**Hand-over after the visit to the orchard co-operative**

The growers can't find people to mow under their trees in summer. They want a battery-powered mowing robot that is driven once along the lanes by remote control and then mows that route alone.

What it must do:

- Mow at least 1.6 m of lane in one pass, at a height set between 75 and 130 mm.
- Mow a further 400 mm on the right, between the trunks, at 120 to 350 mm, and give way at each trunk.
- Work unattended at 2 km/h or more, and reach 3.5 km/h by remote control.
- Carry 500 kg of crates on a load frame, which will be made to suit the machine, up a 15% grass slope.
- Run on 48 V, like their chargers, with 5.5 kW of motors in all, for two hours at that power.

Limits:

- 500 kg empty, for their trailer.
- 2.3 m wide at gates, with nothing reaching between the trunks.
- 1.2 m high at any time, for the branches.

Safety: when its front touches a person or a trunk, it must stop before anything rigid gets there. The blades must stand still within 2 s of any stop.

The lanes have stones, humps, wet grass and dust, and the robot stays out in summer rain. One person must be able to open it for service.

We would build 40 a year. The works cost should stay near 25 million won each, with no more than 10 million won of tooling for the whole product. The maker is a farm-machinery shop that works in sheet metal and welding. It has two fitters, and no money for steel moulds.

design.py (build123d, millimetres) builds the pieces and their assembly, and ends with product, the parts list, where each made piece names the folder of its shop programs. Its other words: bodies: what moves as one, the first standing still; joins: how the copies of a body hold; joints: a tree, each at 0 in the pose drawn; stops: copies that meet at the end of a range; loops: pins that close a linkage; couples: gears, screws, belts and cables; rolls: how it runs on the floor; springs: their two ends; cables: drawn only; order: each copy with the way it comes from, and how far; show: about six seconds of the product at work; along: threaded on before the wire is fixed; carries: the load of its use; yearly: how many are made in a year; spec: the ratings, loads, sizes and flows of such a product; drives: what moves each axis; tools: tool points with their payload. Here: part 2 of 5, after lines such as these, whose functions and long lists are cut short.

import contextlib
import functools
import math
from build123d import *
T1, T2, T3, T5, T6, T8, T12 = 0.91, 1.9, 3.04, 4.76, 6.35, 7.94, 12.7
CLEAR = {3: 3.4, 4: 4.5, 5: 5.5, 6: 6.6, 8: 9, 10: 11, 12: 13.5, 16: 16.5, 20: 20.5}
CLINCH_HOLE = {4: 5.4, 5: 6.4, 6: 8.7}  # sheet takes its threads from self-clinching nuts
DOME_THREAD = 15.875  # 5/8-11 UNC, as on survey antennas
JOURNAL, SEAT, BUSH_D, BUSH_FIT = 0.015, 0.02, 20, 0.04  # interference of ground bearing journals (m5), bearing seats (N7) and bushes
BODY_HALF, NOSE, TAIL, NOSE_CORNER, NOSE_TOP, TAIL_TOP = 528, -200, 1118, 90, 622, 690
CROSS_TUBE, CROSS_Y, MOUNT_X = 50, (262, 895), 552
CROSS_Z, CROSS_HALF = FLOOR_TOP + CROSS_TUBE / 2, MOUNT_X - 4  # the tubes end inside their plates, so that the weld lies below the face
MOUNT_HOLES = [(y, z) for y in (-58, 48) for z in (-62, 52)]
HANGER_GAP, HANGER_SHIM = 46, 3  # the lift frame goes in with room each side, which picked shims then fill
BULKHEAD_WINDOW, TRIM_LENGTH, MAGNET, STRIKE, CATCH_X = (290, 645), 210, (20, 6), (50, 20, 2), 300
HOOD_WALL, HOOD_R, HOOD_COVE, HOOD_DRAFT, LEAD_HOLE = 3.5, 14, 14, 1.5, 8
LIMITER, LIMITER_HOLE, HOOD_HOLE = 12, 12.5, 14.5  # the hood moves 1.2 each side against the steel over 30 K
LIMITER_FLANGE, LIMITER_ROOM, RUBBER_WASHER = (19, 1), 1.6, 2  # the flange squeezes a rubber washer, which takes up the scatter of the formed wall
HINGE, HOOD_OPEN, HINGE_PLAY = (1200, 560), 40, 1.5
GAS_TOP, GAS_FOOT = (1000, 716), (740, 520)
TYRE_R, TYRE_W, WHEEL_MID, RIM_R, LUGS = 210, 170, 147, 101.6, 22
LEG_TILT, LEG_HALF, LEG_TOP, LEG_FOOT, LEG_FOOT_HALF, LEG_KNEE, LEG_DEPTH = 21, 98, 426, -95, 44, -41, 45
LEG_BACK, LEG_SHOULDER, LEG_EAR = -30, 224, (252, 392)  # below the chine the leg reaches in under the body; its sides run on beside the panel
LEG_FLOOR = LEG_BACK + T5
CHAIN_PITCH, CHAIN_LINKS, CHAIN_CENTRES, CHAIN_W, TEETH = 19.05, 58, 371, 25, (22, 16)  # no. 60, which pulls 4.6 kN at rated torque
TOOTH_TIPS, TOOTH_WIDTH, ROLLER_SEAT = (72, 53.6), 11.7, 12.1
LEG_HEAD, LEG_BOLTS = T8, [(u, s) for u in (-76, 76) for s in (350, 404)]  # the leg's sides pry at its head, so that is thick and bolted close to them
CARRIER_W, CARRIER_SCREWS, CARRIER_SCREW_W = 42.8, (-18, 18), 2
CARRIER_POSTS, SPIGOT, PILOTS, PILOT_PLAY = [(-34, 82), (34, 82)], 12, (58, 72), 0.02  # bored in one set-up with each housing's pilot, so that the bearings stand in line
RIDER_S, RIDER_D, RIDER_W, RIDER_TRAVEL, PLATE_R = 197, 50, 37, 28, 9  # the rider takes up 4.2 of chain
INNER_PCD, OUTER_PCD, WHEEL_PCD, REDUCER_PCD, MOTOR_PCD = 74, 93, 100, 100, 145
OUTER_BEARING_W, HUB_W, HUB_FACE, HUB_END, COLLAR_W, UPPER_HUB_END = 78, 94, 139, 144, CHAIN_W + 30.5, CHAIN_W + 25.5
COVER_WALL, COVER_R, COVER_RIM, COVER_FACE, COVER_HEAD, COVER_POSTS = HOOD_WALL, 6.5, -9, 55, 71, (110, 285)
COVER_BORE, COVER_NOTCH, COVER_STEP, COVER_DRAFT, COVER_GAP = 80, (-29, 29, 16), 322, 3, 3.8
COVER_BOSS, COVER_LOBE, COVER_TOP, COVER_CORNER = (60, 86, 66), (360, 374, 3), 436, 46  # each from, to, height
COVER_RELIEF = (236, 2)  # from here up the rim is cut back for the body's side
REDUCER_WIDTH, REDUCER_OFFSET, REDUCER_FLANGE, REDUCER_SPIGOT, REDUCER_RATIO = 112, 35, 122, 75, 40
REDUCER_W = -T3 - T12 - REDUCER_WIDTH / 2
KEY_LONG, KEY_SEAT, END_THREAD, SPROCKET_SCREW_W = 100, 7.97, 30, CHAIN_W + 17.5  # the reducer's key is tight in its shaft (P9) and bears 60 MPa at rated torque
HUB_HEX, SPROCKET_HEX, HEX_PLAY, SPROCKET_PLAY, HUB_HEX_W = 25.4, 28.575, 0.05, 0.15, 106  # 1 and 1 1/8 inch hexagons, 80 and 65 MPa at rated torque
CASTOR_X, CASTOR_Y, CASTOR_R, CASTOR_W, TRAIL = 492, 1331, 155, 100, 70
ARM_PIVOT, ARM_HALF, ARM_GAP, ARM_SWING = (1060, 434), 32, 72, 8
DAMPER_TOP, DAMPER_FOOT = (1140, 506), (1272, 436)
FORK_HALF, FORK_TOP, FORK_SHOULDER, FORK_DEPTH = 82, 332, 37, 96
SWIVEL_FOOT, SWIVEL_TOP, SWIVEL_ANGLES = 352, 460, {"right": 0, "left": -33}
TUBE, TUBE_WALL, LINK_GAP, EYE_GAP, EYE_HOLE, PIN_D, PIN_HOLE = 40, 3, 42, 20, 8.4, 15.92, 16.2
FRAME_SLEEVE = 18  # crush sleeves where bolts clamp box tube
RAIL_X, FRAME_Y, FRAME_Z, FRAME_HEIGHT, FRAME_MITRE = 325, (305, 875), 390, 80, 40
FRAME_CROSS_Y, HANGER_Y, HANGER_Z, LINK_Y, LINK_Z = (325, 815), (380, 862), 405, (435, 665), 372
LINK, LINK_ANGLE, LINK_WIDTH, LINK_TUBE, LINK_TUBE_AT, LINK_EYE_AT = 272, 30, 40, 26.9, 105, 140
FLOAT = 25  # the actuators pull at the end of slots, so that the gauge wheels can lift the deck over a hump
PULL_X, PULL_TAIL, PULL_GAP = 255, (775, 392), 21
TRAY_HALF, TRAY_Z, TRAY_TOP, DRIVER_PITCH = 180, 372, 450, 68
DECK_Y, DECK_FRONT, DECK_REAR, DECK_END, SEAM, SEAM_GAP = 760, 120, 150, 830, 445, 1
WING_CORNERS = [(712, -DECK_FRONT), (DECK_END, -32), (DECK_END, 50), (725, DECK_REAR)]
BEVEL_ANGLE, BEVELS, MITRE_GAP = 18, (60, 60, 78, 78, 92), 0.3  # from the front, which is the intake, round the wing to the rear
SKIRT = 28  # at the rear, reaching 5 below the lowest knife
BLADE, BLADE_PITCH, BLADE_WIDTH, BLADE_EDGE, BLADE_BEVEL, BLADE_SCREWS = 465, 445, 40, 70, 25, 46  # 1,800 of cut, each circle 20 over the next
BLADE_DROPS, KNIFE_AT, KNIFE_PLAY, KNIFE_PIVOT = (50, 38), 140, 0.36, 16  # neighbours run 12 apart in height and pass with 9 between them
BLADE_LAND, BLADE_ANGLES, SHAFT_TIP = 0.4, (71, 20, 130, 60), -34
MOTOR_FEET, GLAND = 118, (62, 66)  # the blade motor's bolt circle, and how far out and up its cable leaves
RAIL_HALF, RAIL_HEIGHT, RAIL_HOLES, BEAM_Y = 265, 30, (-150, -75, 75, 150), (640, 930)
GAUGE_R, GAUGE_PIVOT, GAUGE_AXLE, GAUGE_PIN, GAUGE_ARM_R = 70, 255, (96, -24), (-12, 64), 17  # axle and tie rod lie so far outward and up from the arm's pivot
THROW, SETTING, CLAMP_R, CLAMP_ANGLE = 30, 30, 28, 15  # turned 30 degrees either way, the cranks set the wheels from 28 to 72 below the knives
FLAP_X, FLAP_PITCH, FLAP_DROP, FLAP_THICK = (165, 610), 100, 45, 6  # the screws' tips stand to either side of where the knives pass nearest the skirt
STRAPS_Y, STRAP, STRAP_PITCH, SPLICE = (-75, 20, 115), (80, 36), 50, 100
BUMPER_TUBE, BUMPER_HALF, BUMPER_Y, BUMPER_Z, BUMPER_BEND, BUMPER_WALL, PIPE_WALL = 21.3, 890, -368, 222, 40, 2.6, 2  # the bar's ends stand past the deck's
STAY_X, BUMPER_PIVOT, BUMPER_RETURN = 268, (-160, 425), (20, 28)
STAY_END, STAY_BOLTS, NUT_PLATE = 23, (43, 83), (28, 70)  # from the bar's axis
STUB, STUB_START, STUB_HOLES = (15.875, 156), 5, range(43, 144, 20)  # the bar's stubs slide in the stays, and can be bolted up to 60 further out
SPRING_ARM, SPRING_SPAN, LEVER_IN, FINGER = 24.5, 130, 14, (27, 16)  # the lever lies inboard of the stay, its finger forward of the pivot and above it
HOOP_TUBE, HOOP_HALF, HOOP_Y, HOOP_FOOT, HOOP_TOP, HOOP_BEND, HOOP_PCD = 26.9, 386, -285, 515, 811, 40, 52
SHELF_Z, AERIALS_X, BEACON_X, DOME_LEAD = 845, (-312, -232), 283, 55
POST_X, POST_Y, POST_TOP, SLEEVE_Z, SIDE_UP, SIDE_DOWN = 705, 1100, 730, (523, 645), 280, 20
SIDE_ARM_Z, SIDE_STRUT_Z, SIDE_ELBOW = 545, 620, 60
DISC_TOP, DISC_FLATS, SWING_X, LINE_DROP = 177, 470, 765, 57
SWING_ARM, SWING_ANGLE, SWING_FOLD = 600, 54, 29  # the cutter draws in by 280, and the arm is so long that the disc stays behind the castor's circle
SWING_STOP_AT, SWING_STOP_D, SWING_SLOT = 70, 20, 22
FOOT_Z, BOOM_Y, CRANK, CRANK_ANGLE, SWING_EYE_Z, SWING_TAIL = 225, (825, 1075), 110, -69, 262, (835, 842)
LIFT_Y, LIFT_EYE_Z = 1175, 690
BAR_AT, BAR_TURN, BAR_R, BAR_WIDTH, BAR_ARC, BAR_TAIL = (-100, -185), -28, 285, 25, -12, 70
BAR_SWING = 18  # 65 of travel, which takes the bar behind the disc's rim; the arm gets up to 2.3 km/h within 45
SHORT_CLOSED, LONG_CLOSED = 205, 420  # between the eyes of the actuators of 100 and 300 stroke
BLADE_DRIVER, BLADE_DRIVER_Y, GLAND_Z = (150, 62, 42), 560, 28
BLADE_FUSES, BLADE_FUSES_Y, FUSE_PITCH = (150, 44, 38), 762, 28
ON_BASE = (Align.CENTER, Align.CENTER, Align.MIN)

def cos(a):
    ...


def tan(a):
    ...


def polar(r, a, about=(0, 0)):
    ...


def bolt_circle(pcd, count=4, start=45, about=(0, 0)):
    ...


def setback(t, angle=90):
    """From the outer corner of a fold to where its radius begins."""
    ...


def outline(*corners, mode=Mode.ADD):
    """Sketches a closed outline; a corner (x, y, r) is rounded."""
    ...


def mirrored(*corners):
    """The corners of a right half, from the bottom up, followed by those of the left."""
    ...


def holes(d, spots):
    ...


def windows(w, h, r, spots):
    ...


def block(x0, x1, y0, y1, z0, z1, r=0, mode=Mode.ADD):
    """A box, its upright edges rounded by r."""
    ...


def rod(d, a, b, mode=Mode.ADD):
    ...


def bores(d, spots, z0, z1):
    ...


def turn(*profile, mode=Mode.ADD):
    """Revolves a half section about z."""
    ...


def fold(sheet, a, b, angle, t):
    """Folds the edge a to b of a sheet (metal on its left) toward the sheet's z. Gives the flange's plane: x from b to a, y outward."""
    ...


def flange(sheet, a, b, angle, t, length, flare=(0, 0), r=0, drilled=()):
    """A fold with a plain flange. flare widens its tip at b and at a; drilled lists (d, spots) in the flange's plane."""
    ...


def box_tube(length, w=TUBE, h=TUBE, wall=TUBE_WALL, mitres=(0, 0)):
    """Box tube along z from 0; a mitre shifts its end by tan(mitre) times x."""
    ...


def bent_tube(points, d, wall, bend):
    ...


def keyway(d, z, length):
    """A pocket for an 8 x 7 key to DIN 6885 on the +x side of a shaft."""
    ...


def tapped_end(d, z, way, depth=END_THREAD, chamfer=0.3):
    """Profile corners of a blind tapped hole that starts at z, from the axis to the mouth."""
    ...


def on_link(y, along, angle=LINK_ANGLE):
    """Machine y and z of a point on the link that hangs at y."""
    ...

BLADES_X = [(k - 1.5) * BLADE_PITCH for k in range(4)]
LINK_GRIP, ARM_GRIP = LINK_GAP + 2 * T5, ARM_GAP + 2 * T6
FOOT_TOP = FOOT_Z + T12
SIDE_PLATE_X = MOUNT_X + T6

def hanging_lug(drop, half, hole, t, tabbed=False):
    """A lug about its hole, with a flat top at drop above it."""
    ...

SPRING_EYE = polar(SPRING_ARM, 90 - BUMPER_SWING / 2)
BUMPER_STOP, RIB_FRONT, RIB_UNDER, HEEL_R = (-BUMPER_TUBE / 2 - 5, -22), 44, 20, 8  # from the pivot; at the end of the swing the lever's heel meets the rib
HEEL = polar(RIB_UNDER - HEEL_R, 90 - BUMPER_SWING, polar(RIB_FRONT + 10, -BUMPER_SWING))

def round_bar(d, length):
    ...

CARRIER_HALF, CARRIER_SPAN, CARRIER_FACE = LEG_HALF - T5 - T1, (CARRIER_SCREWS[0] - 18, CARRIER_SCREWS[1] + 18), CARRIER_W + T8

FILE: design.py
def cheek(hole, t):
    """x up the leg, y outward."""
    with BuildPart() as p:
        with BuildSketch():
            outline(*[(y, CARRIER_SCREW_W - 14, 3) for y in CARRIER_SPAN], *[(y, CARRIER_W) for y in CARRIER_SPAN[::-1]])
            holes(hole, [(y, CARRIER_SCREW_W) for y in CARRIER_SCREWS])
        extrude(amount=t)
    return p.part


def make_carrier_cheek():
    return cheek(10, T12)


def make_carrier_shim():  # picked from the gauges to fill the gap to the leg's side
    return cheek(CLEAR[10], T1)


POST_FOOT_W, POST_THREAD, THICK_WASHER = LEG_BACK + 0.5, 14, (21, 8.4, 4)  # the washer bridges the spigot's hole
CARRIER_POST = [*tapped_end(8, POST_FOOT_W, 1, POST_THREAD), (SPIGOT - PILOT_PLAY, POST_FOOT_W, 0.5), (SPIGOT - PILOT_PLAY, LEG_FLOOR), (24, LEG_FLOOR, 0.5), (24, CARRIER_W, 0.5),
                (SPIGOT + BUSH_FIT, CARRIER_W), (SPIGOT + BUSH_FIT, CARRIER_FACE - 0.5, 0.5), (0, CARRIER_FACE - 0.5)]
INNER_HOUSING = [(44, 0, 0.5), (PILOTS[0] - PILOT_PLAY, 0, 0.5), (PILOTS[0] - PILOT_PLAY, T5), (88, T5, 0.5), (88, T5 + 15, 0.5), (52 - SEAT, T5 + 15, 0.5), (52 - SEAT, T5), (44, T5)]
OUTER_HOUSING = [(62 - SEAT, CARRIER_W, 1), (PILOTS[1] - PILOT_PLAY, CARRIER_W, 0.5), (PILOTS[1] - PILOT_PLAY, CARRIER_FACE), (110, CARRIER_FACE, 0.5), (110, CARRIER_FACE + 10, 0.5),
                 (76, CARRIER_FACE + 10), (76, HUB_W + 10, 1), (55, HUB_W + 10, 0.8), (55, HUB_W), (62 - SEAT, HUB_W)]
WHEEL_HUB = [(30, HUB_W, 0.5), (40, HUB_W, 1), (40, HUB_W + 12), (56, HUB_W + 12, 1), (56, HUB_FACE - 12), (130, HUB_FACE - 12, 1), (130, HUB_FACE, 1),
             (58, HUB_FACE), (58, HUB_END, 1), (25, HUB_END, 0.5), (25, HUB_HEX_W + 2.5), (30, HUB_HEX_W)]
AXLE_END, INNER_BEARING_END = LEG_BACK + 2, LEG_FLOOR + 15
AXLE = [(0, AXLE_END), (25 + JOURNAL, AXLE_END, 1), (25 + JOURNAL, INNER_BEARING_END), (32.5, INNER_BEARING_END, 1), (32.5, COLLAR_W), (36, COLLAR_W, 0.5), (36, OUTER_BEARING_W, 0.5),
        (30 + JOURNAL, OUTER_BEARING_W), (30 + JOURNAL, HUB_W - 1), (29.98, HUB_W), (29.98, HUB_HEX_W - 1), (29, HUB_HEX_W - 1), (29, HUB_END - 1, 1),
        *tapped_end(12, HUB_END - 1, -1)[::-1]]
SLEEVE_END, SPROCKET_W = REDUCER_W + REDUCER_WIDTH / 2 + 2, CHAIN_W - TOOTH_WIDTH / 2
SHAFT_END = SLEEVE_END - REDUCER_WIDTH - 3
DRIVE_SHAFT = [*tapped_end(12, SHAFT_END, 1), (27.98, SHAFT_END, 1), (27.98, SLEEVE_END), (36, SLEEVE_END, 0.5), (36, SPROCKET_W, 0.5), (32.5, SPROCKET_W),
               (32.5, UPPER_HUB_END - 1, 1), *tapped_end(12, UPPER_HUB_END - 1, -1)[::-1]]
AXLE_HEXES = [(SPROCKET_HEX - SPROCKET_PLAY, INNER_BEARING_END, COLLAR_W), (HUB_HEX - HEX_PLAY, HUB_HEX_W - 1, HUB_END - 1)]
SHAFT_HEX, SHAFT_KEY = (SPROCKET_HEX - SPROCKET_PLAY, SPROCKET_W, UPPER_HUB_END - 1), (28, REDUCER_W, KEY_LONG)


def turned(profile, drilled=(), keys=(), hexes=()):
    """A turned piece with its through holes (d, spots), key pockets and hexagons (across flats, from, to)."""
    with BuildPart() as p:
        turn(*profile)
        for d, spots in drilled:
            bores(d, spots, min(c[1] for c in profile) - 1, max(c[1] for c in profile) + 1)
        for key in keys:
            keyway(*key)
        for flats, z0, z1 in hexes:
            with Locations((0, 0, z0)), PolarLocations(flats / 2 + 5, 6, 30):
                Box(10, flats, z1 - z0, align=ON_BASE, mode=Mode.SUBTRACT)
    return p.part


def make_carrier_post():
    return turned(CARRIER_POST)


def make_inner_housing():  # seat for a 6205
    return turned(INNER_HOUSING, [(6, bolt_circle(INNER_PCD))])


def make_outer_housing():  # seats for a 6206 and a 40 x 55 x 8 seal
    return turned(OUTER_HOUSING, [(8, bolt_circle(OUTER_PCD))])


def make_axle():
    return turned(AXLE, hexes=AXLE_HEXES)


def make_drive_shaft():
    return turned(DRIVE_SHAFT, keys=[SHAFT_KEY], hexes=[SHAFT_HEX])


def make_wheel_hub():  # four M12 on 100 for an 8-inch rim
    with BuildPart() as p:
        turn(*WHEEL_HUB)
        bores(12, bolt_circle(WHEEL_PCD), HUB_W, HUB_END)
        hexagon(HUB_HEX, HUB_HEX_W, HUB_END, Mode.SUBTRACT)
    return p.part


def washer(d, bore, t):
    with BuildPart() as p:
        with BuildSketch():
            Circle(d / 2)
            holes(bore, [(0, 0)])
        extrude(amount=t)
    return p.part


def make_end_washer():
    return washer(42, CLEAR[12], T5)


def tapped_post(d, length, size, depth, both=False):
    foot = tapped_end(size, 0, 1, depth, 0) if both else [(0, 0)]
    return turned([*foot, (d, 0), (d, length), *tapped_end(size, length, -1, depth, 0)[::-1]])


COVER_POST, LONG_COVER_POST = [(18, COVER_FACE - COVER_WALL - foot, 6, 16) for foot in (LEG_HEAD, LEG_FLOOR)]


def make_cover_post():
    return tapped_post(*COVER_POST)


def make_long_cover_post():
    return tapped_post(*LONG_COVER_POST)


def cover_plan(inset):
    """The right half of the leg cover's outline at its rim, set in from the outer face."""
    grow = COVER_WALL + COVER_GAP - inset
    half, slide, (start, end, lobe) = LEG_HALF + grow, grow * tan(22.5), COVER_LOBE
    return [(LEG_FOOT_HALF + slide, LEG_FOOT - grow, 0), (half, LEG_KNEE - slide, 0), (half, start, 8 + inset), (half + lobe, end, 24 - inset), (half + lobe, COVER_TOP - inset, COVER_CORNER - inset)]


@functools.cache
def leg_cover_form(skin):
    """What lies under the leg cover's inner face (skin 0) or its outer one."""
    inset, skirt = COVER_R + COVER_WALL, 20
    face, boss, above = COVER_FACE - inset, COVER_BOSS[2] - inset, COVER_HEAD + 20
    with BuildPart() as core:
        with BuildSketch(Plane.XY.offset(COVER_RIM - skirt)):
            outline(*mirrored(*cover_plan(inset - skirt * tan(COVER_DRAFT))))
        extrude(amount=COVER_HEAD - inset - COVER_RIM + skirt, taper=COVER_DRAFT)
        with BuildSketch(Plane.YZ):
            outline((-200, boss), (COVER_BOSS[0], boss), (COVER_BOSS[1], face, inset + 6), (COVER_STEP + inset, face, inset + 3), (COVER_STEP + inset + (above - face) * tan(10), above), (-200, above))
        extrude(amount=150, both=True, mode=Mode.SUBTRACT)
    return offset(core.part.solid(), COVER_R + skin, kind=Kind.ARC, mode=Mode.PRIVATE)


def make_leg_cover():
    with BuildPart() as p:
        add(leg_cover_form(COVER_WALL))
        add(leg_cover_form(0), mode=Mode.SUBTRACT)
        split(bisect_by=Plane.XY.offset(COVER_RIM), keep=Keep.TOP)
        bores(COVER_BORE, [(0, 0)], COVER_FACE, COVER_HEAD)
        bores(LIMITER_HOLE, [(0, s) for s in COVER_POSTS], COVER_FACE - 5, COVER_FACE + 1)
        block(-150, 150, *COVER_NOTCH[:2], COVER_RIM, COVER_NOTCH[2], mode=Mode.SUBTRACT)
        block(-150, 150, COVER_RELIEF[0], COVER_TOP + 10, COVER_RIM, COVER_RELIEF[1], mode=Mode.SUBTRACT)
    return p.part


# ---------------------------------------------------------------- castors

SWIVEL_D = 2 * ARM_HALF
ARM_END = CASTOR_Y - ARM_PIVOT[0] - math.sqrt(ARM_HALF**2 - (ARM_HALF - T5) ** 2)
ARM_BELLY, ARM_FLOOR = 356 - ARM_PIVOT[1], (60, CASTOR_Y - ARM_PIVOT[0] - ARM_HALF)
ARM_SLEEVE = [(BUSH_D, 0, 0.5), (30, 0, 0.5), (30, ARM_GAP - 1, 0.5), (BUSH_D, ARM_GAP - 1, 0.5)]
SWIVEL_HOUSING = [(47 - SEAT, SWIVEL_FOOT, 0.8), (SWIVEL_D, SWIVEL_FOOT, 1), (SWIVEL_D, SWIVEL_TOP, 1), (47 - SEAT, SWIVEL_TOP, 0.8), (47 - SEAT, SWIVEL_TOP - 15),
                  (41, SWIVEL_TOP - 15), (41, SWIVEL_FOOT + 22), (47 - SEAT, SWIVEL_FOOT + 22)]
STEM = [(0, FORK_TOP - 6), (20, FORK_TOP - 6, 0.5), (20, FORK_TOP), (50, FORK_TOP, 0.3), (50, FORK_TOP + 8, 1), (32, FORK_TOP + 8), (32, SWIVEL_FOOT + 7, 0.8),
        (25 + JOURNAL, SWIVEL_FOOT + 7), (25 + JOURNAL, SWIVEL_TOP - 1, 0.8), *tapped_end(12, SWIVEL_TOP - 1, -1)[::-1]]
SWIVEL_CAP = [(13.5, 0, 0.3), (32, 0, 0.3), (32, 2), (68, 2, 0.5), (68, 8, 1.5), (13.5, 8, 0.3)]
HUB_HALF = 40
AXLE_SPACER = [(20.5, 0, 0.3), (28, 0, 0.3), (28, FORK_HALF - T6 - HUB_HALF, 0.3), (20.5, FORK_HALF - T6 - HUB_HALF, 0.3)]


def pivot_pin(grip):
    """A headed pin whose shoulder takes a washer and an M12 lock nut; the head's underside is at z = 0."""
    return [(0, 6), (26, 6, 1), (26, 0), (PIN_D, 0), (PIN_D, -grip, 0.5), (9.4, -grip), (9.4, -grip - 3), (12, -grip - 3), (12, -grip - 20, 1.3), (0, -grip - 20)]


LINK_PIN, ARM_PIN = pivot_pin(LINK_GRIP), pivot_pin(ARM_GRIP)
PIN_FLATS = 22


def headed_pin(profile):
    with BuildPart() as p:
        turn(*profile)
        for s in (-1, 1):
            with Locations((s * (PIN_FLATS / 2 + 10), 0, 0)):
                Box(20, 40, 10, align=ON_BASE, mode=Mode.SUBTRACT)
    return p.part


def make_link_pin():
    return headed_pin(LINK_PIN)


def make_arm_pin():
    return headed_pin(ARM_PIN)


def make_arm_plate():
    eye = (DAMPER_FOOT[0] - ARM_PIVOT[0], DAMPER_FOOT[1] - ARM_PIVOT[1])
    with BuildPart() as p:
        with BuildSketch():
            outline((-24, 20, 19), (-19, -25, 40), (15, ARM_BELLY, 55), (ARM_END, ARM_BELLY), (ARM_END, 14), (eye[0] - 14, 14, 12), (eye[0] - 50, -14, 60), (62, -18, 60), (22, 20, 20))
            holes(30.2, [(0, 0)])
            holes(EYE_HOLE, [eye])
            holes(7, [(95 + 18 * k, -45) for k in range(4)])
        extrude(amount=T5)
    return p.part


def make_arm_floor():
    with BuildPart() as p:
        with BuildSketch():
            Rectangle(SWIVEL_D - 2 * T5, ARM_FLOOR[1] - ARM_FLOOR[0], align=(Align.CENTER, Align.MIN))
        extrude(amount=T5)
    return p.part


def make_arm_sleeve():
    return turned(ARM_SLEEVE)


def make_swivel_housing():  # seats for two 32005 and a 32 x 47 x 6 seal
    return turned(SWIVEL_HOUSING)


def make_stem():
    return turned(STEM)


def make_swivel_cap():
    return turned(SWIVEL_CAP)


def make_axle_spacer():
    return turned(AXLE_SPACER)


def make_fork():
    back, half = setback(T6, 45), FORK_DEPTH / 2
    top = FORK_HALF - FORK_SHOULDER - back
    leg = FORK_TOP - FORK_SHOULDER - back - CASTOR_R
    with BuildPart() as p:
        with BuildSketch():
            Rectangle(2 * top, FORK_DEPTH)
            holes(20.3, [(0, 0)])
        extrude(amount=T6)
        for s in (-1, 1):
            slope = FORK_SHOULDER / cos(45) - 2 * back
            shoulder = flange(Plane.XY, (s * top, -s * half), (s * top, s * half), -45, T6, slope)
            with BuildSketch(fold(shoulder, (FORK_DEPTH, slope), (0, slope), -45, T6)):
                corners = [(-half, 0), (-half, leg - 25, 70), (TRAIL + 12, leg + 42, 27), (TRAIL + 42, leg - 12, 25), (half, leg - 72, 35), (half, 0)]
                outline(*[(half - s * c[0], *c[1:]) for c in corners])
                holes(CLEAR[20], [(half - s * TRAIL, leg)])
            extrude(amount=T6)
    return p.part


# ---------------------------------------------------------------- lift frame and links

def cross_holes(d, spots, w=TUBE):
    """Holes along x through a box tube, at these lengths."""
    for z in spots:
        rod(d, (-w, 0, z), (w, 0, z), Mode.SUBTRACT)


SIDE_BEAM_HOLES = [(d, z - FRAME_Z, y - FRAME_Y[0]) for d, z, spots in ((FRAME_SLEEVE + 0.5, HANGER_Z, HANGER_Y), (BUSH_D, LINK_Z, LINK_Y)) for y in spots]


def make_side_beam():
    """x is up."""
    with BuildPart() as p:
        box_tube(FRAME_Y[1] - FRAME_Y[0], FRAME_HEIGHT, TUBE, mitres=(0, FRAME_MITRE))
        for d, x, z in SIDE_BEAM_HOLES:
            rod(d, (x, -TUBE, z), (x, TUBE, z), Mode.SUBTRACT)
    return p.part


def make_cross_beam():
    with BuildPart() as p:
        box_tube(2 * RAIL_X - TUBE)
    return p.part


def make_pull_lug():
    return hanging_lug(FRAME_CROSS_Y[1] - TUBE / 2 - PULL_TAIL[0], 12, EYE_HOLE, T5)


DRIVERS_X = [(k - 2) * DRIVER_PITCH for k in range(5)]
DRIVER_SCREWS = [(x - k * (BLADE_DRIVER[1] / 2 - 10), BLADE_DRIVER_Y + k * (BLADE_DRIVER[0] / 2 + 7)) for x in DRIVERS_X for k in (-1, 1)]
TRAY_SCREWS = DRIVER_SCREWS + [(k * (BLADE_FUSES[0] / 2 + 7), BLADE_FUSES_Y + k * (BLADE_FUSES[1] / 2 - 10)) for k in (-1, 1)]
TRAY_Y = (FRAME_CROSS_Y[0] + TUBE / 2, FRAME_CROSS_Y[1] - TUBE / 2)
TRAY_PORT_Y, TRAY_VENTS = 415, [(x, z) for x in (-120, 0, 120) for z in (422, 436)]


def make_tray():
    half, rear, foot = TRAY_HALF - setback(T3), TRAY_Y[1] - setback(T3), TRAY_Z + setback(T3)
    with BuildPart() as p:
        with BuildSketch():
            outline(*mirrored((half, TRAY_Y[0]), (half, rear)))
            holes(CLINCH_HOLE[5], TRAY_SCREWS)
            holes(32, [(x, TRAY_PORT_Y) for x in DRIVERS_X])
            windows(50, 6, 2.9, [(x, y) for x in DRIVERS_X for y in (690, 702)])
        extrude(amount=T3)
        for s in (-1, 1):
            flange(Plane.XY, *[(s * half, TRAY_Y[0]), (s * half, rear - 4)][::s], 90, T3, 26)
        span = half - 4
        with BuildSketch(fold(Plane.XY, (span, rear), (-span, rear), 90, T3)):
            outline((0, 0), (2 * span, 0), (2 * span, TRAY_TOP - foot, 5), (0, TRAY_TOP - foot, 5))
            windows(70, 6, 2.9, [(span + x, z - foot) for x, z in TRAY_VENTS])
        extrude(amount=T3)
    return p.part


def make_link_plate():
    with BuildPart() as p:
        with BuildSketch():
            SlotCenterPoint((LINK / 2, 0), (LINK, 0), LINK_WIDTH)
            holes(PIN_HOLE, [(0, 0), (LINK, 0)])
            holes(LINK_TUBE + 0.3, [(LINK_TUBE_AT, 0)])
        extrude(amount=T5)
    return p.part


LINK_TUBE_LENGTH, SHORT_TUBE_LENGTH, LINK_TUBE_WALL = 2 * RAIL_X + LINK_GRIP + 6, LINK_GRIP + 6, 2.6


def make_link_tube():
    with BuildPart() as p:
        with BuildSketch():
            Circle(LINK_TUBE / 2)
            holes(LINK_TUBE - 2 * LINK_TUBE_WALL, [(0, 0)])
        extrude(amount=LINK_TUBE_LENGTH)
    return p.part


def make_short_link_tube():  # the rear links aren't joined across, which leaves room for the blade brakes
    return washer(LINK_TUBE, LINK_TUBE - 2 * LINK_TUBE_WALL, SHORT_TUBE_LENGTH)


def make_link_lug():
    reach = LINK_EYE_AT - LINK_TUBE_AT
    with BuildPart() as p:
        with BuildSketch():
            outline((-20, -22, 18), (reach - 10, -FLOAT - 13, 10), (reach + 13, -FLOAT - 13, 10), (reach + 13, 11, 10), (-20, 22, 18))
            holes(LINK_TUBE + 0.3, [(0, 0)])
            SlotCenterPoint((reach, -FLOAT / 2), (reach, 0), EYE_HOLE, mode=Mode.SUBTRACT)
        extrude(amount=T5)
    return p.part


# ---------------------------------------------------------------- deck

def motor_holes(spots):
    holes(42.4, spots)
    holes(CLEAR[8], [foot for spot in spots for foot in bolt_circle(MOTOR_FEET, about=spot)])


FLAP_SCREWS = [s * x + k * FLAP_PITCH for s in (-1, 1) for x in FLAP_X for k in (-1, 0, 1)]
STRAP_SCREWS = [(k * STRAP_PITCH / 2, y) for y in STRAPS_Y for k in (-1, 1)]
FLAP_SCREW_DROP = 15


def bevel(a, b, length, turns=(0, 0)):
    """Folds an edge of the deck down. Where the outline turns at b or a, the bevel is mitred to meet the next; the rear one ends in the skirt."""
    way = (Vector(b) - Vector(a)).normalized() * MITRE_GAP
    start, end = [(c[0] + k * way.X, c[1] + k * way.Y) for c, k in ((a, bool(turns[1])), (b, -bool(turns[0])))]
    flare = [length * cos(BEVEL_ANGLE) * tan(angle / 2) for angle in turns]
    slope = flange(Plane.XY, start, end, -BEVEL_ANGLE, T3, length, flare=flare)
    if a[1] == b[1] == DECK_REAR:
        spots = [(x - end[0], FLAP_SCREW_DROP) for x in FLAP_SCREWS if b[0] < x < a[0]]
        flange(slope, (math.dist(start, end) + flare[1], length), (0, length), BEVEL_ANGLE - 90, T3, SKIRT, r=3, drilled=[(CLINCH_HOLE[6], spots)])


def make_deck():
    half = SEAM - SEAM_GAP / 2
    with BuildPart() as p:
        with BuildSketch():
            outline(*mirrored((half, -DECK_FRONT), (half, DECK_REAR)))
            motor_holes([(x, 0) for x in BLADES_X[1:3]])
            holes(CLEAR[6], [(s * (SEAM + x), y) for s in (-1, 1) for x, y in STRAP_SCREWS if x < 0])
        extrude(amount=T3)
        bevel((-half, -DECK_FRONT), (half, -DECK_FRONT), BEVELS[0])
        bevel((half, DECK_REAR), (-half, DECK_REAR), BEVELS[-1])
    return p.part

def make_right_wing():  # its mitres are welded shut
    root = SEAM + SEAM_GAP / 2
    corners = [(root, -DECK_FRONT), *WING_CORNERS, (root, DECK_REAR)]
    ways = [Vector(b) - Vector(a) for a, b in zip(corners, corners[1:])]
    turns = [0, *[a.get_angle(b) for a, b in zip(ways, ways[1:])], 0]
    with BuildPart() as p:
        with BuildSketch():
            outline(*corners)
            motor_holes([(BLADES_X[3], 0)])
            holes(CLEAR[6], [(SEAM + x, y) for x, y in STRAP_SCREWS if x > 0])
        extrude(amount=T3)
        for k, length in enumerate(BEVELS):
            bevel(corners[k], corners[k + 1], length, (turns[k + 1], turns[k]))
    return p.part


def make_left_wing():
    with BuildPart() as p:
        add(mirror(make_right_wing(), Plane.YZ, mode=Mode.PRIVATE))
    return p.part


def make_splice_bar():  # under the seam; the straps' screws clamp the wing on it
    with BuildPart() as p:
        with BuildSketch():
            outline(*mirrored((SPLICE / 2, STRAPS_Y[0] - 25, 8), (SPLICE / 2, STRAPS_Y[-1] + 25, 8)))
            holes(6, STRAP_SCREWS)
        extrude(amount=T6)
    return p.part


def make_deck_strap():
    with BuildPart() as p:
        with BuildSketch():
            RectangleRounded(*STRAP, 4)
            holes(CLEAR[6], [(k * STRAP_PITCH / 2, 0) for k in (-1, 1)])
        extrude(amount=T3)
    return p.part


def make_motor_pad():
    with BuildPart() as p:
        with BuildSketch():
            RectangleRounded(112, 112, 14)
            holes(56, [(0, 0)])
            holes(8, bolt_circle(MOTOR_FEET))
        extrude(amount=T8)
    return p.part


def make_rail():
    with BuildPart() as p:
        box_tube(2 * RAIL_HALF, TUBE, RAIL_HEIGHT)
        cross_holes(8, [RAIL_HALF + y for y in RAIL_HOLES])
    return p.part


CLAMP_AT, TIP_HOLE = polar(CLAMP_R, CLAMP_ANGLE), 10
DECK_BEAM_HOLES = [*[(TIP_HOLE, -z, DECK_Y + y - BEAM_Y[0]) for y, z in ((0, 0), CLAMP_AT)], *[(BUSH_D, 0, on_link(y, LINK)[0] - BEAM_Y[0]) for y in LINK_Y]]


def make_deck_beam():
    """Lies on the rail and takes the feet of the links; y is down."""
    with BuildPart() as p:
        box_tube(BEAM_Y[1] - BEAM_Y[0])
        for d, y, z in DECK_BEAM_HOLES:
            rod(d, (-TUBE, y, z), (TUBE, y, z), Mode.SUBTRACT)
    return p.part


PIVOT_SLEEVE = [(BUSH_D, 0, 0.5), (28, 0, 0.5), (28, TUBE, 0.5), (BUSH_D, TUBE, 0.5)]


def make_gauge_arm():
    """About its pivot, x toward the wheel."""
    with BuildPart() as p:
        with BuildSketch():
            outline((0, 0), GAUGE_AXLE, GAUGE_PIN)
            offset(amount=GAUGE_ARM_R)
            holes(PIN_HOLE, [(0, 0), GAUGE_PIN])
            holes(12.5, [GAUGE_AXLE])
        extrude(amount=T5)
    return p.part


CRANK_PAD = T12  # holds the crank so far out that the rear link passes behind the tips of its screws
CRANK_FACE_X = RAIL_X + TUBE / 2 + CRANK_PAD + T6
TIE_ROD = (16, 2 * CRANK_FACE_X, 6, 14, True)
DRAG_LINK = math.hypot(GAUGE_PIVOT + GAUGE_PIN[0], THROW)


def make_tie_rod():
    return tapped_post(*TIE_ROD)


def make_drag_link():
    with BuildPart() as p:
        with BuildSketch():
            outline(*[(x, k * y, r) for k in (-1, 1) for x, y, r in [(DRAG_LINK + 12, 12, 11), (DRAG_LINK / 2, 20, 300), (-12, 12, 11)][::k]])
            holes(EYE_HOLE, [(0, 0), (DRAG_LINK, 0)])
        extrude(amount=T6)
    return p.part


def make_setting_crank():  # an M8 bolt through its slot clamps it on its pad, and the slot's ends are its stops
    half = SETTING - math.degrees((EYE_HOLE - 8) / 2 / CLAMP_R)
    with BuildPart() as p:
        with BuildSketch():
            outline((-12, -THROW - 12, 11), (12, -THROW - 12, 11), (12, -22, 6), (37, -17, 8), (*polar(2 * CLAMP_R, CLAMP_ANGLE), 2), (20, THROW + 12, 20), (-12, THROW + 12, 11))
            holes(EYE_HOLE, [(0, 0)])
            holes(6, [(0, k * THROW) for k in (-1, 1)])
            SlotArc(Edge.make_three_point_arc(*[polar(CLAMP_R, CLAMP_ANGLE + k * half) for k in (-1, 0, 1)]), EYE_HOLE, mode=Mode.SUBTRACT)
        extrude(amount=T6)
    return p.part


def make_crank_pad():  # its upper rear corner is cut away for the rear link
    with BuildPart() as p:
        with BuildSketch():
            outline((-16, -16, 5), (42, -16, 5), (42, 11, 5), (20, 19, 5), (-16, 19, 5))
            holes(6, [(0, 0)])
            holes(8, [CLAMP_AT])
        extrude(amount=CRANK_PAD)
    return p.part


def make_flap():
    with BuildPart() as p:
        with BuildSketch():
            outline(*mirrored((FLAP_PITCH + 15, -FLAP_DROP, 6), (FLAP_PITCH + 15, 14, 3)))
            holes(LIMITER_HOLE, [(k * FLAP_PITCH, 0) for k in (-1, 0, 1)])
        extrude(amount=FLAP_THICK)
    return p.part


BLADE_PINS = [(k * BLADE_SCREWS / 2, 0) for k in (-1, 1)]
SET_SCREW_Z = -21


def hub_profile(drop):
    """z = 0 is the motor's face, and the flange's face lies drop below it."""
    return [(15, -14, 0.5), (32, -14, 1), (32, 10 - drop), (66, 10 - drop, 0.5), (66, -drop, 0.5), (20, -drop), (20, -drop - T5, 0.5), (11, -drop - T5), (11, SHAFT_TIP), (15, SHAFT_TIP)]


def blade_hub(drop):
    with BuildPart() as p:
        turn(*hub_profile(drop))
        bores(8, BLADE_PINS, -drop, 10 - drop)
        rod(6, (0, 0, SET_SCREW_Z), (0, 17, SET_SCREW_Z), Mode.SUBTRACT)
    return p.part


def make_blade_hub():
    return blade_hub(BLADE_DROPS[0])


def make_short_blade_hub():
    return blade_hub(BLADE_DROPS[1])


def make_blade_carrier():
    with BuildPart() as p:
        with BuildSketch():
            SlotCenterToCenter(2 * KNIFE_AT, BLADE_WIDTH)
            holes(20.3, [(0, 0)])
            holes(CLEAR[8], BLADE_PINS)
            holes(10.2, [(k * KNIFE_AT, 0) for k in (-1, 1)])
        extrude(amount=T5)
    return p.part


KNIFE_REACH = BLADE / 2 - KNIFE_AT
KNIFE_EDGE = [(KNIFE_REACH - BLADE_EDGE, -BLADE_WIDTH / 2), (KNIFE_REACH + 5, -BLADE_WIDTH / 2)]  # metal on its left; the rotor turns clockwise from above


def make_blade():  # about its pivot; 2.5 kN of centrifugal force hold it out, and it swings back from a stone
    (root, y), (tip, _) = KNIFE_EDGE
    with BuildPart() as p:
        with BuildSketch():
            outline((y, y, 19), (tip, y), (tip, -y), (y, -y, 19))
            with Locations((-KNIFE_AT, 0)):
                Circle(BLADE / 2, mode=Mode.INTERSECT)
            holes(KNIFE_PIVOT + 0.4, [(0, 0)])
        extrude(amount=T3)
        with BuildSketch(Plane.YZ.offset(root)):
            outline((y, BLADE_LAND), (y, T3), (y + (T3 - BLADE_LAND) / tan(BLADE_BEVEL), T3))
        extrude(amount=tip - root, mode=Mode.SUBTRACT)
    return p.part


# ---------------------------------------------------------------- bumper and hoop

BUMPER_PATH = [(s * x, y, 0) for s, part in ((-1, 1), (1, -1)) for x, y in [(BUMPER_HALF + BUMPER_RETURN[0], BUMPER_RETURN[1]), (BUMPER_HALF, 0)][::part]]
BAR_AXIS = (BUMPER_Y - BUMPER_PIVOT[0], BUMPER_Z - BUMPER_PIVOT[1])
STAY_PATH, STAY_COPE, STUB_COPE = [(0, BAR_AXIS[0] + STAY_END, BAR_AXIS[1]), (0, 0, BAR_AXIS[1]), (0, 0, -10)], 28, 21.5
STAY_HOLES = [(0, BAR_AXIS[0] + y) for y in STAY_BOLTS]
HOOP_PATH = [(s * HOOP_HALF, y, z) for s, part in ((-1, 1), (1, -1)) for y, z in [(NOSE - T5 - HOOP_Y, HOOP_FOOT - HOOP_TOP), (0, HOOP_FOOT - HOOP_TOP), (0, 0)][::part]]
HOOP_PORTS = (*AERIALS_X, DOME_LEAD, BEACON_X)


def make_bumper_bar():
    with BuildPart() as p:
        bent_tube(BUMPER_PATH, BUMPER_TUBE, BUMPER_WALL, BUMPER_BEND)
    return p.part


def make_bumper_stub():  # coped to the bar
    with BuildPart() as p:
        rod(STUB[0], (0, 0, STUB_START), (0, 0, STUB[1]))
        rod(STUB_COPE, (0, -BUMPER_TUBE, 0), (0, BUMPER_TUBE, 0), Mode.SUBTRACT)
        cross_holes(CLEAR[6], STUB_HOLES)
    return p.part


def make_bumper_stay():  # coped to its sleeve
    with BuildPart() as p:
        bent_tube(STAY_PATH, BUMPER_TUBE, BUMPER_WALL, BUMPER_BEND)
        cross_holes(STAY_COPE, [0])
        bores(CLEAR[6], STAY_HOLES, BAR_AXIS[1] - BUMPER_TUBE, BAR_AXIS[1] + BUMPER_TUBE)
    return p.part


def make_nut_plate():
    with BuildPart() as p:
        with BuildSketch():
            RectangleRounded(*NUT_PLATE, 4)
            holes(6, [(0, y - sum(STAY_BOLTS) / 2) for y in STAY_BOLTS])
        extrude(amount=T6)
    return p.part


def make_bumper_sleeve():
    return turned(PIVOT_SLEEVE)


def make_bumper_lever():  # sits on the sleeve; its finger lies 1 under the sensor at rest and leaves it within 2.5 degrees
    (y, z), (reach, top) = SPRING_EYE, FINGER
    with BuildPart() as p:
        with BuildSketch():
            outline((-reach - 9, 5, 3), (-reach - 9, top, 2), (-8, top, 4), (y - 6, z + 7.5, 7), (y + 8, z + 7.5, 7), (22, 10, 6),
                    polar(HEEL_R, 50, HEEL), polar(HEEL_R, -120, HEEL), (12, -2))
            with Locations(HEEL):
                Circle(HEEL_R)
            holes(28, [(0, 0)])
            holes(6, [SPRING_EYE])
        extrude(amount=T8)
    return p.part


def make_hoop():
    with BuildPart() as p:
        bent_tube(HOOP_PATH, HOOP_TUBE, PIPE_WALL, HOOP_BEND)
        bores(LEAD_HOLE, [(x, 0) for x in HOOP_PORTS], 0, HOOP_TUBE)
    return p.part


def make_hoop_flange():
    with BuildPart() as p:
        with BuildSketch():
            Circle(36)
            holes(20, [(0, 0)])
            holes(CLEAR[6], bolt_circle(HOOP_PCD, 3, 30))
        extrude(amount=T5)
    return p.part


def saddle(length, corners, width, drilled):
    """A shelf whose two legs sit astride the hoop."""
    half, leg = length / 2 - setback(T3), SHELF_Z - HOOP_TOP - setback(T3)
    with BuildPart() as p:
        with BuildSketch():
            outline(*corners(half))
            for d, spots in drilled:
                holes(d, spots)
        extrude(amount=T3)
        for s in (-1, 1):
            with BuildSketch(fold(Plane.XY, (s * half, -s * width / 2), (s * half, s * width / 2), -90, T3)):
                outline((0, 0), (width, 0), (width, leg - 4, 3), (0, leg - 4, 3))
                holes(HOOP_TUBE + 0.1, [(width / 2, leg)])
            extrude(amount=T3)
    return p.part


def make_aerial_shelf():
    pitch = AERIALS_X[1] - AERIALS_X[0]
    return saddle(pitch + 60, lambda half: mirrored((half, -24), (half, 24)), 48, [(CLEAR[8], [(k * pitch / 2, 0) for k in (-1, 1)])])


def make_dome_shelf():
    return saddle(84, lambda half: mirrored((half, -26), (half, 26)), 52, [])


BEACON_SCREWS = [(0, -45), (0, 45)]


def make_beacon_shelf():
    return saddle(116, lambda half: mirrored((22, -60, 10), (half - 6, -36), (half, -36), (half, 36), (half - 6, 36), (22, 60, 10)), 72, [(CLEAR[5], BEACON_SCREWS), (10, [(0, 0)])])


DOME_STUD = [(0, 0), (26, 0), (26, 8, 0.5), (12.6, 8), (12.6, 12), (DOME_THREAD, 12), (DOME_THREAD, 26, 1.7), (0, 26)]


def make_dome_stud():
    return turned(DOME_STUD)


# ---------------------------------------------------------------- side module

SLEEVE = TUBE + 10
ELBOW_LENGTHS = (POST_X - SIDE_ELBOW - SIDE_PLATE_X, SIDE_ELBOW / cos(45), POST_Y - SLEEVE / 2 - CROSS_Y[1] - SIDE_ELBOW)
ELBOW_MITRES = ((0, 22.5), (-22.5, 22.5), (-22.5, 0))
STRUT_LENGTH = POST_X - SLEEVE / 2 - SIDE_PLATE_X
SWING_HUB_D, SWING_HUB_HEIGHT = 44, FOOT_Z - 1 - DISC_TOP
SWING_TUBE, SWING_BUSH, SWING_FLANGE = (12, SWING_ARM - 78), 32, 3.5
SWING_HUB = [(SWING_BUSH, 0, 0.5), (SWING_HUB_D, 0, 0.5), (SWING_HUB_D, SWING_HUB_HEIGHT, 0.5), (SWING_BUSH, SWING_HUB_HEIGHT, 0.5)]
SWING_GRIP = FOOT_TOP - DISC_TOP + SWING_FLANGE
SWING_PIN = [(0, 8), (38, 8, 1), (38, 0), (24.92, 0), (24.92, -SWING_GRIP, 1), *tapped_end(12, -SWING_GRIP, 1)[::-1]]
CRANK_AT = polar(CRANK, CRANK_ANGLE)
CRANK_POST = (20, SWING_EYE_Z - EYE_GAP / 2 - DISC_TOP - TUBE - T6, 6, 16)
BAR_Z = 1.6


def make_side_plate():
    reach = POST_Y - CROSS_Y[1]
    with BuildPart() as p:
        with BuildSketch():
            outline((-78, -78, 10), (64, -78, 10), (64, -10, 30), (reach + 35, SIDE_STRUT_Z - CROSS_Z - 35, 12), (reach + 35, SIDE_STRUT_Z - CROSS_Z + 32, 10),
                    (reach - 30, SIDE_STRUT_Z - CROSS_Z + 32, 20), (50, 90, 30), (-78, 90, 10))
            holes(CLEAR[10], MOUNT_HOLES)
        extrude(amount=T6)
    return p.part


def plain_tube(length, mitres=(0, 0)):
    with BuildPart() as p:
        box_tube(length, mitres=mitres)
    return p.part


def make_inner_elbow():
    return plain_tube(ELBOW_LENGTHS[0], mitres=ELBOW_MITRES[0])


def make_middle_elbow():
    return plain_tube(ELBOW_LENGTHS[1], mitres=ELBOW_MITRES[1])


def make_outer_elbow():
    return plain_tube(ELBOW_LENGTHS[2], mitres=ELBOW_MITRES[2])


def make_side_strut():
    return plain_tube(STRUT_LENGTH)


PIP, PIP_AT = 6, 24
PIP_HOLES = (PIP_AT, SLEEVE_Z[1] - SLEEVE_Z[0] - PIP_AT)


def make_post_sleeve():  # the liners' pips snap into its holes
    with BuildPart() as p:
        box_tube(SLEEVE_Z[1] - SLEEVE_Z[0], SLEEVE, SLEEVE)
        cross_holes(PIP + 0.2, PIP_HOLES)
    return p.part


def make_post():
    with BuildPart() as p:
        box_tube(POST_TOP - FOOT_TOP)
        for _, below in CLEVIS_SCREWS:
            z = LIFT_EYE_Z - below - FOOT_TOP
            rod(CLEAR[6], (0, -TUBE, z), (0, TUBE, z), Mode.SUBTRACT)
    return p.part


def make_boom():
    return plain_tube(BOOM_Y[1] - BOOM_Y[0])


SWING_ARM_HOLES = (90, 240, 390)


def make_swing_arm():  # coped to its hub
    with BuildPart() as p:
        box_tube(SWING_TUBE[1] - SWING_TUBE[0])
        rod(SWING_HUB_D, (0, -TUBE, -SWING_TUBE[0]), (0, TUBE, -SWING_TUBE[0]), Mode.SUBTRACT)
        cross_holes(CLEAR[6], SWING_ARM_HOLES)
    return p.part


LIFT_FOOT_Z = LIFT_EYE_Z - LONG_CLOSED - SIDE_DOWN


def make_lift_stay():
    """About the lower eye of the height actuator."""
    back, top = POST_Y + SLEEVE / 2 - LIFT_Y, SLEEVE_Z[0] + 70 - LIFT_FOOT_Z
    with BuildPart() as p:
        with BuildSketch():
            outline((back + 4, -16, 15), (14, -16, 12), (14, 14, 10), (back + 28, 14, 10), (back + 28, top, 8), (back, top), (back, top - 60), (back + 4, top - 64))
            holes(EYE_HOLE, [(0, 0)])
        extrude(amount=T5)
    return p.part


CLEVIS_SPAN, CLEVIS_SCREWS = (-36, 18), [(0, -26), (0, 8)]  # downward from the actuator's upper eye


def make_clevis_base():  # screwed to the head of the post once that is through its sleeve
    with BuildPart() as p:
        with BuildSketch():
            outline(*mirrored(*[(TUBE / 2 + 2, y, 3) for y in CLEVIS_SPAN]))
            holes(CLEAR[6], CLEVIS_SCREWS)
        extrude(amount=T6)
    return p.part


def make_clevis_lug():
    """About the actuator's upper eye."""
    back = POST_Y + TUBE / 2 + T6 - LIFT_Y
    with BuildPart() as p:
        with BuildSketch():
            outline((back, -14), (13, -14, 10), (13, 14, 10), (back, -CLEVIS_SPAN[0] - 4))
            holes(EYE_HOLE, [(0, 0)])
        extrude(amount=T5)
    return p.part


def make_post_foot():
    """About the swing pivot; the ends of its slot are the arm's stops."""
    post, play = POST_X - SWING_X, math.degrees((SWING_SLOT - SWING_STOP_D) / 2 / SWING_STOP_AT)
    angles = (SWING_ANGLE + play, SWING_ANGLE + SWING_FOLD / 2, SWING_ANGLE + SWING_FOLD - play)
    with BuildPart() as p:
        with BuildSketch():
            outline((post - 26, -26, 6), (-34, -26, 8), (-26, -62, 5), (26, -62, 5), (26, -20, 20), (88, 52, 25), (48, 100, 40), (-26, 100, 25), (-26, 24, 6), (post - 26, 24, 6))
            holes(25.2, [(0, 0)])
            SlotArc(Edge.make_three_point_arc(*[polar(SWING_STOP_AT, a) for a in angles]), SWING_SLOT, mode=Mode.SUBTRACT)
        extrude(amount=T12)
    return p.part


SWING_STOP = (SWING_STOP_D, FOOT_TOP + 2 - DISC_TOP - TUBE)


def make_swing_stop():  # takes 15 kN when the drives push the cutter against a trunk
    return round_bar(*SWING_STOP)


def make_tail_lug():
    with BuildPart() as p:
        with BuildSketch():
            outline(*mirrored((13, -13, 12), (13, SWING_TAIL[0] - SWING_X - TUBE / 2)))
            holes(6, [(0, 0)])
        extrude(amount=T8)
    return p.part


def make_swing_hub():
    return turned(SWING_HUB)


def make_swing_pin():  # its head is welded on the post's foot
    return turned(SWING_PIN)


def make_crank():
    """Lies on the swing arm; about the pivot."""
    x, y = CRANK_AT
    with BuildPart() as p:
        with BuildSketch():
            outline((x - 14, 18, 4), (x - 14, y - 15, 12), (x + 14, y - 15, 12), (SWING_STOP_AT + 24, -24, 10), (SWING_STOP_AT + 24, 18, 4))
            holes(SWING_STOP_D + 0.2, [(SWING_STOP_AT, 0)])
        extrude(amount=T6)
    return p.part


def make_crank_post():
    return tapped_post(*CRANK_POST)


BAR_STOP_ARM, BAR_STOP_D = 45, 10
BAR_STOPS = [polar(k * (BAR_WIDTH + BAR_STOP_D) / 2, angle, polar(BAR_STOP_ARM, 90 + angle)) for k, angle in ((1, 0), (-1, BAR_SWING))]
BAR_SPRING = ((0, 61), (90, 61))
BAR_SENSORS = [(-50, 52), (29.5, 24)]  # the bar's tail reaches the first at the end of its travel, and leaves the second from 2 to 10
SENSOR_SCREWS = [(x + k * 8, y) for x, y in BAR_SENSORS for k in (-1, 1)]


def on_disc(spot):
    """A point of the bar's frame on the disc."""
    return polar(BAR_AT[1] + spot[1], BAR_TURN + 90, polar(BAR_AT[0] + spot[0], BAR_TURN))


def make_disc():
    with BuildPart() as p:
        with BuildSketch():
            outline(*[(*polar(DISC_FLATS / 2 / cos(22.5), 22.5 + 45 * k), 8) for k in range(8)])
            motor_holes([(0, 0)])
            holes(6, [on_disc((0, 0))])
            holes(CLEAR[6], [on_disc(spot) for spot in BAR_STOPS])
            holes(CLEAR[5], [on_disc(spot) for spot in (BAR_SPRING[1], *SENSOR_SCREWS)])
        extrude(amount=T3)
    return p.part


def make_contact_bar():
    """About its pivot."""
    centre, half = (-BAR_AT[0], -BAR_AT[1]), BAR_WIDTH / 2
    heel = centre[1] - math.sqrt(BAR_R**2 - centre[0] ** 2)
    start = math.degrees(math.atan2(heel - centre[1], -centre[0]))
    with BuildPart() as p:
        with BuildSketch():
            SlotArc(Edge.make_three_point_arc(*[polar(BAR_R, a, centre) for a in (start, (start + BAR_ARC) / 2, BAR_ARC)]), BAR_WIDTH)
            outline((-half, heel), (half, heel), (half, BAR_TAIL, 8), (-half, BAR_TAIL, 8))
            holes(EYE_HOLE, [(0, 0)])
            holes(5, [BAR_SPRING[0]])
        extrude(amount=T5)
    return p.part


# ---------------------------------------------------------------- bought parts

HEX = {4: (7, 2.8, 3.2, 5), 5: (8, 3.5, 4.7, 6.2), 6: (10, 4, 5.2, 7), 8: (13, 5.3, 6.8, 9.2), 10: (16, 6.4, 8.4, 11.4), 12: (18, 7.5, 10.8, 14.4), 20: (30, 12.5, 18, 24)}
CAP = {3: (5.5, 2.5), 4: (7, 3), 5: (8.5, 4), 6: (10, 5), 8: (13, 6), 10: (16, 8), 12: (18, 10)}
BUTTON = {4: (7.6, 2.2, 2.5), 5: (9.5, 2.75, 3), 6: (10.5, 3.3, 4), 8: (14, 4.4, 5), 10: (17.5, 5.5, 6)}


def hexagon(flats, z0, z1, mode=Mode.ADD):
    with BuildSketch(Plane.XY.offset(z0)) as face:
        RegularPolygon(flats / 2, 6, major_radius=False)
    extrude(face.sketch, amount=z1 - z0, mode=mode)


def make_bolt(d, length):
    with BuildPart() as p:
        hexagon(HEX[d][0], 0, HEX[d][1])
        rod(d, (0, 0, 0), (0, 0, -length))
    return p.part


def make_cap_screw(d, length):
    with BuildPart() as p:
        turn((0, -length), (d, -length), (d, 0), (CAP[d][0], 0), (CAP[d][0], d, d / 12), (0, d))
        hexagon(CAP[d][1], 0.45 * d, d, Mode.SUBTRACT)
    return p.part


def make_button_screw(d, length):
    head, high, key = BUTTON[d]
    with BuildPart() as p:
        turn((0, -length), (d, -length), (d, 0), (head, 0), (head, 0.15 * high), (0.8 * head, 0.62 * high), (0.48 * head, high), (0, high))
        hexagon(key, 0.4 * high, high, Mode.SUBTRACT)
    return p.part


def make_lock_nut(d):
    flats, _, metal, high = HEX[d]
    with BuildPart() as p:
        hexagon(flats, 0, metal)
        rod(0.9 * flats, (0, 0, metal), (0, 0, high))
        bores(d, [(0, 0)], 0, high)
    return p.part


def make_nut(d, flats, high):
    with BuildPart() as p:
        hexagon(flats, 0, high)
        bores(d, [(0, 0)], 0, high)
    return p.part


def make_clinch_nut(d, body, high):
    return turned([(d, -0.9), (CLINCH_HOLE[d], -0.9), (CLINCH_HOLE[d], 0), (body, 0), (body, high), (d, high)])


def make_gland():
    with BuildPart() as p:
        turn((7, -8), (12, -8), (12, 5.5), (16.7, 5.5), (16.7, 22, 2.5), (7, 22))
        hexagon(15, 0, 3.5)
        bores(7, [(0, 0)], 0, 3.5)
    return p.part


def make_set_screw():
    with BuildPart() as p:
        rod(6, (0, 0, 0), (0, 0, -8))
        hexagon(3, -3.5, 0, Mode.SUBTRACT)
    return p.part


def make_shoulder_screw(length):
    """ISO 7379, 8 shoulder and M6; z = 0 is where the shoulder seats."""
    with BuildPart() as p:
        turn((0, -11), (6, -11), (6, 0), (8, 0), (8, length), (13, length), (13, length + 5.5, 0.5), (0, length + 5.5))
        hexagon(4, length + 2.5, length + 5.5, Mode.SUBTRACT)
    return p.part


def make_key(length):
    with BuildPart() as p:
        with BuildSketch():
            SlotOverall(length, 8)
        extrude(amount=7)
    return p.part


def make_ring(bore, d, width, outer):
    race = bore + 0.32 * (d - bore)
    return turned([(race + 0.6, 0), (d, 0, 0.5), (d, width, 0.5), (race + 0.6, width)] if outer else [(bore, 0, 0.5), (race, 0), (race, width), (bore, width, 0.5)])


def make_taper_ring(outer):
    """A 32005; the cone with its rollers is widest at z = 11.5."""
    return turned([(36.2, 0), (47, 0, 0.5), (47, 11.5), (42.2, 11.5)] if outer else [(25, 1), (36.5, 1), (42, 11.5), (34, 13), (34, 15), (25, 15, 0.5)])


def make_bush(length):
    return turned([(16, 0, 0.3), (BUSH_D + BUSH_FIT, 0, 0.5), (BUSH_D + BUSH_FIT, length, 0.5), (16, length, 0.3)])


def make_swing_bush():
    end = 50 - SWING_FLANGE
    return turned([(25, -SWING_FLANGE, 0.5), (39, -SWING_FLANGE), (39, 0), (SWING_BUSH + BUSH_FIT, 0), (SWING_BUSH + BUSH_FIT, end, 0.5), (25, end, 0.5)])


def make_limiter():
    """Takes a screw's load past a plastic wall, whose outer face is z = 0."""
    d, top = LIMITER_FLANGE[0], LIMITER_ROOM + LIMITER_FLANGE[1]
    return turned([(6.4, -HOOD_WALL), (LIMITER, -HOOD_WALL), (LIMITER, LIMITER_ROOM), (d, LIMITER_ROOM), (d, top), (6.4, top)])


def make_hanger_shim():
    with BuildPart() as p:
        with BuildSketch():
            RectangleRounded(50, 50, 4)
            SlotCenterPoint((0, 20), (0, 0), 13, mode=Mode.SUBTRACT)
        extrude(amount=HANGER_SHIM)
    return p.part


def make_chain_rider():
    foot = 2 * CHAIN_W - RIDER_W
    return turned([(10.5, LEG_FLOOR), (25, LEG_FLOOR), (25, foot), (RIDER_D, foot, 1), (RIDER_D, RIDER_W, 0.5), (10.5, RIDER_W)])


def make_edge_trim():
    """Sits on a sheet's edge, which is the x axis; the hood rests on its bulb."""
    with BuildPart() as p:
        block(0, TRIM_LENGTH, -4.5, 4.5, -7, 1.2)
        rod(9, (0, 0, 1.2), (TRIM_LENGTH, 0, 1.2))
        block(0, TRIM_LENGTH, -T3 / 2, T3 / 2, -7, 0, mode=Mode.SUBTRACT)
    return p.part


def make_hood_magnet():
    return turned([(0, -10), (4, -10), (4, 0), (MAGNET[0], 0, 0.5), MAGNET, (0, MAGNET[1])])


def make_strike_plate():
    with BuildPart() as p:
        Box(*STRIKE, align=ON_BASE)
    return p.part


def gas_length(angle):
    start = math.degrees(math.atan2(GAS_TOP[1] - HINGE[1], GAS_TOP[0] - HINGE[0]))
    return math.dist(GAS_FOOT, polar(math.dist(HINGE, GAS_TOP), start - angle, HINGE))


GAS_LENGTH, GAS_STROKE = gas_length(0), gas_length(HOOD_OPEN) - gas_length(0)
GAS_MOUTH, GAS_GUIDE, GAS_TRAVEL = 22, 20, 200  # from the rod's eye to the cylinder, from there to the piston's stop, and on to the piston


def make_gas_spring():
    mouth = GAS_LENGTH - GAS_MOUTH
    with BuildPart() as p:
        rod(18, (12, 0, 0), (mouth, 0, 0))
        eye(8, 14, 9.8)
        rod(15.2, (30, 0, 0), (mouth - GAS_GUIDE, 0, 0), Mode.SUBTRACT)
        rod(8.2, (30, 0, 0), (mouth, 0, 0), Mode.SUBTRACT)
    return p.part


def make_gas_spring_rod():
    piston = -GAS_MOUTH - GAS_GUIDE - GAS_TRAVEL
    with BuildPart() as p:
        rod(15, (piston - 10, 0, 0), (piston, 0, 0))
        rod(8, (piston, 0, 0), (-10, 0, 0))
        eye(8, -14, 9.8)
    return p.part


def make_lead_bush():
    return turned([(5, -5), (LEAD_HOLE, -5), (LEAD_HOLE, 0), (12, 0), (12, 2), (5, 2)])


def make_tube_plug(d, wall):
    shank = d - 2 * wall + 0.06
    return turned([(0, -10), (shank, -10, 1), (shank, 0), (d, 0), (d, 3, 1.5), (0, 3)])


def make_post_plug():
    with BuildPart() as p:
        block(-20, 20, -20, 20, 0, 4, 6)
        block(-17.03, 17.03, -17.03, 17.03, -8, 0, 3)
    return p.part


def make_grommet(hole):
    return turned([(hole - 5, -2), (hole + 5, -2), (hole + 5, 0), (hole, 0), (hole, T3), (hole + 8, T3), (hole + 8, T3 + 2.5), (hole - 5, T3 + 2.5)])


def tyre(carcass, tread, wall, blocks, count):
    """A hollow carcass and the outline of its tread, as (r, z) of a half section; the blocks are (z, phase, length, width, skew)."""
    hollow = [(carcass[0][0] - 1, carcass[0][1] - wall), *[(c[0] - wall * (k > 1), c[1] - wall * (k < 3), *c[2:]) for k, c in enumerate(carcass[1:])]]
    with BuildPart() as p:
        add([Solid.make_box(40, width, length, Plane(Rot(Z=360 / count * (k + phase)) * Pos(tread[-1][0] - 17, 0, z) * Rot(X=skew) * Pos(-20, -width / 2, -length / 2)))
             for z, phase, length, width, skew in blocks for k in range(count)])
        for half, mode in ((tread, Mode.INTERSECT), (carcass, Mode.ADD), (hollow, Mode.SUBTRACT)):
            with BuildSketch(Plane.XZ) as section:
                outline(*half, *[(c[0], -c[1], *c[2:]) for c in half[::-1]])
            revolve(section.sketch, Axis.Z, mode=mode)
    return p.part


def make_drive_tyre():
    half = TYRE_W / 2
    carcass = [(RIM_R, 72), (118, 72), (156, half + 1, 40), (TYRE_R - 22, half - 9, 24), (TYRE_R - 11, 22)]
    tread = [(160, half), (TYRE_R - 22, half), (TYRE_R - 8, half - 17), (TYRE_R, 24)]
    return tyre(carcass, tread, 8, [(16, 0, 44, 17, 32), (-16, 0.5, 44, 17, -32), (68, 0.5, 44, 24, 10), (-68, 0, 44, 24, -10)], LUGS)
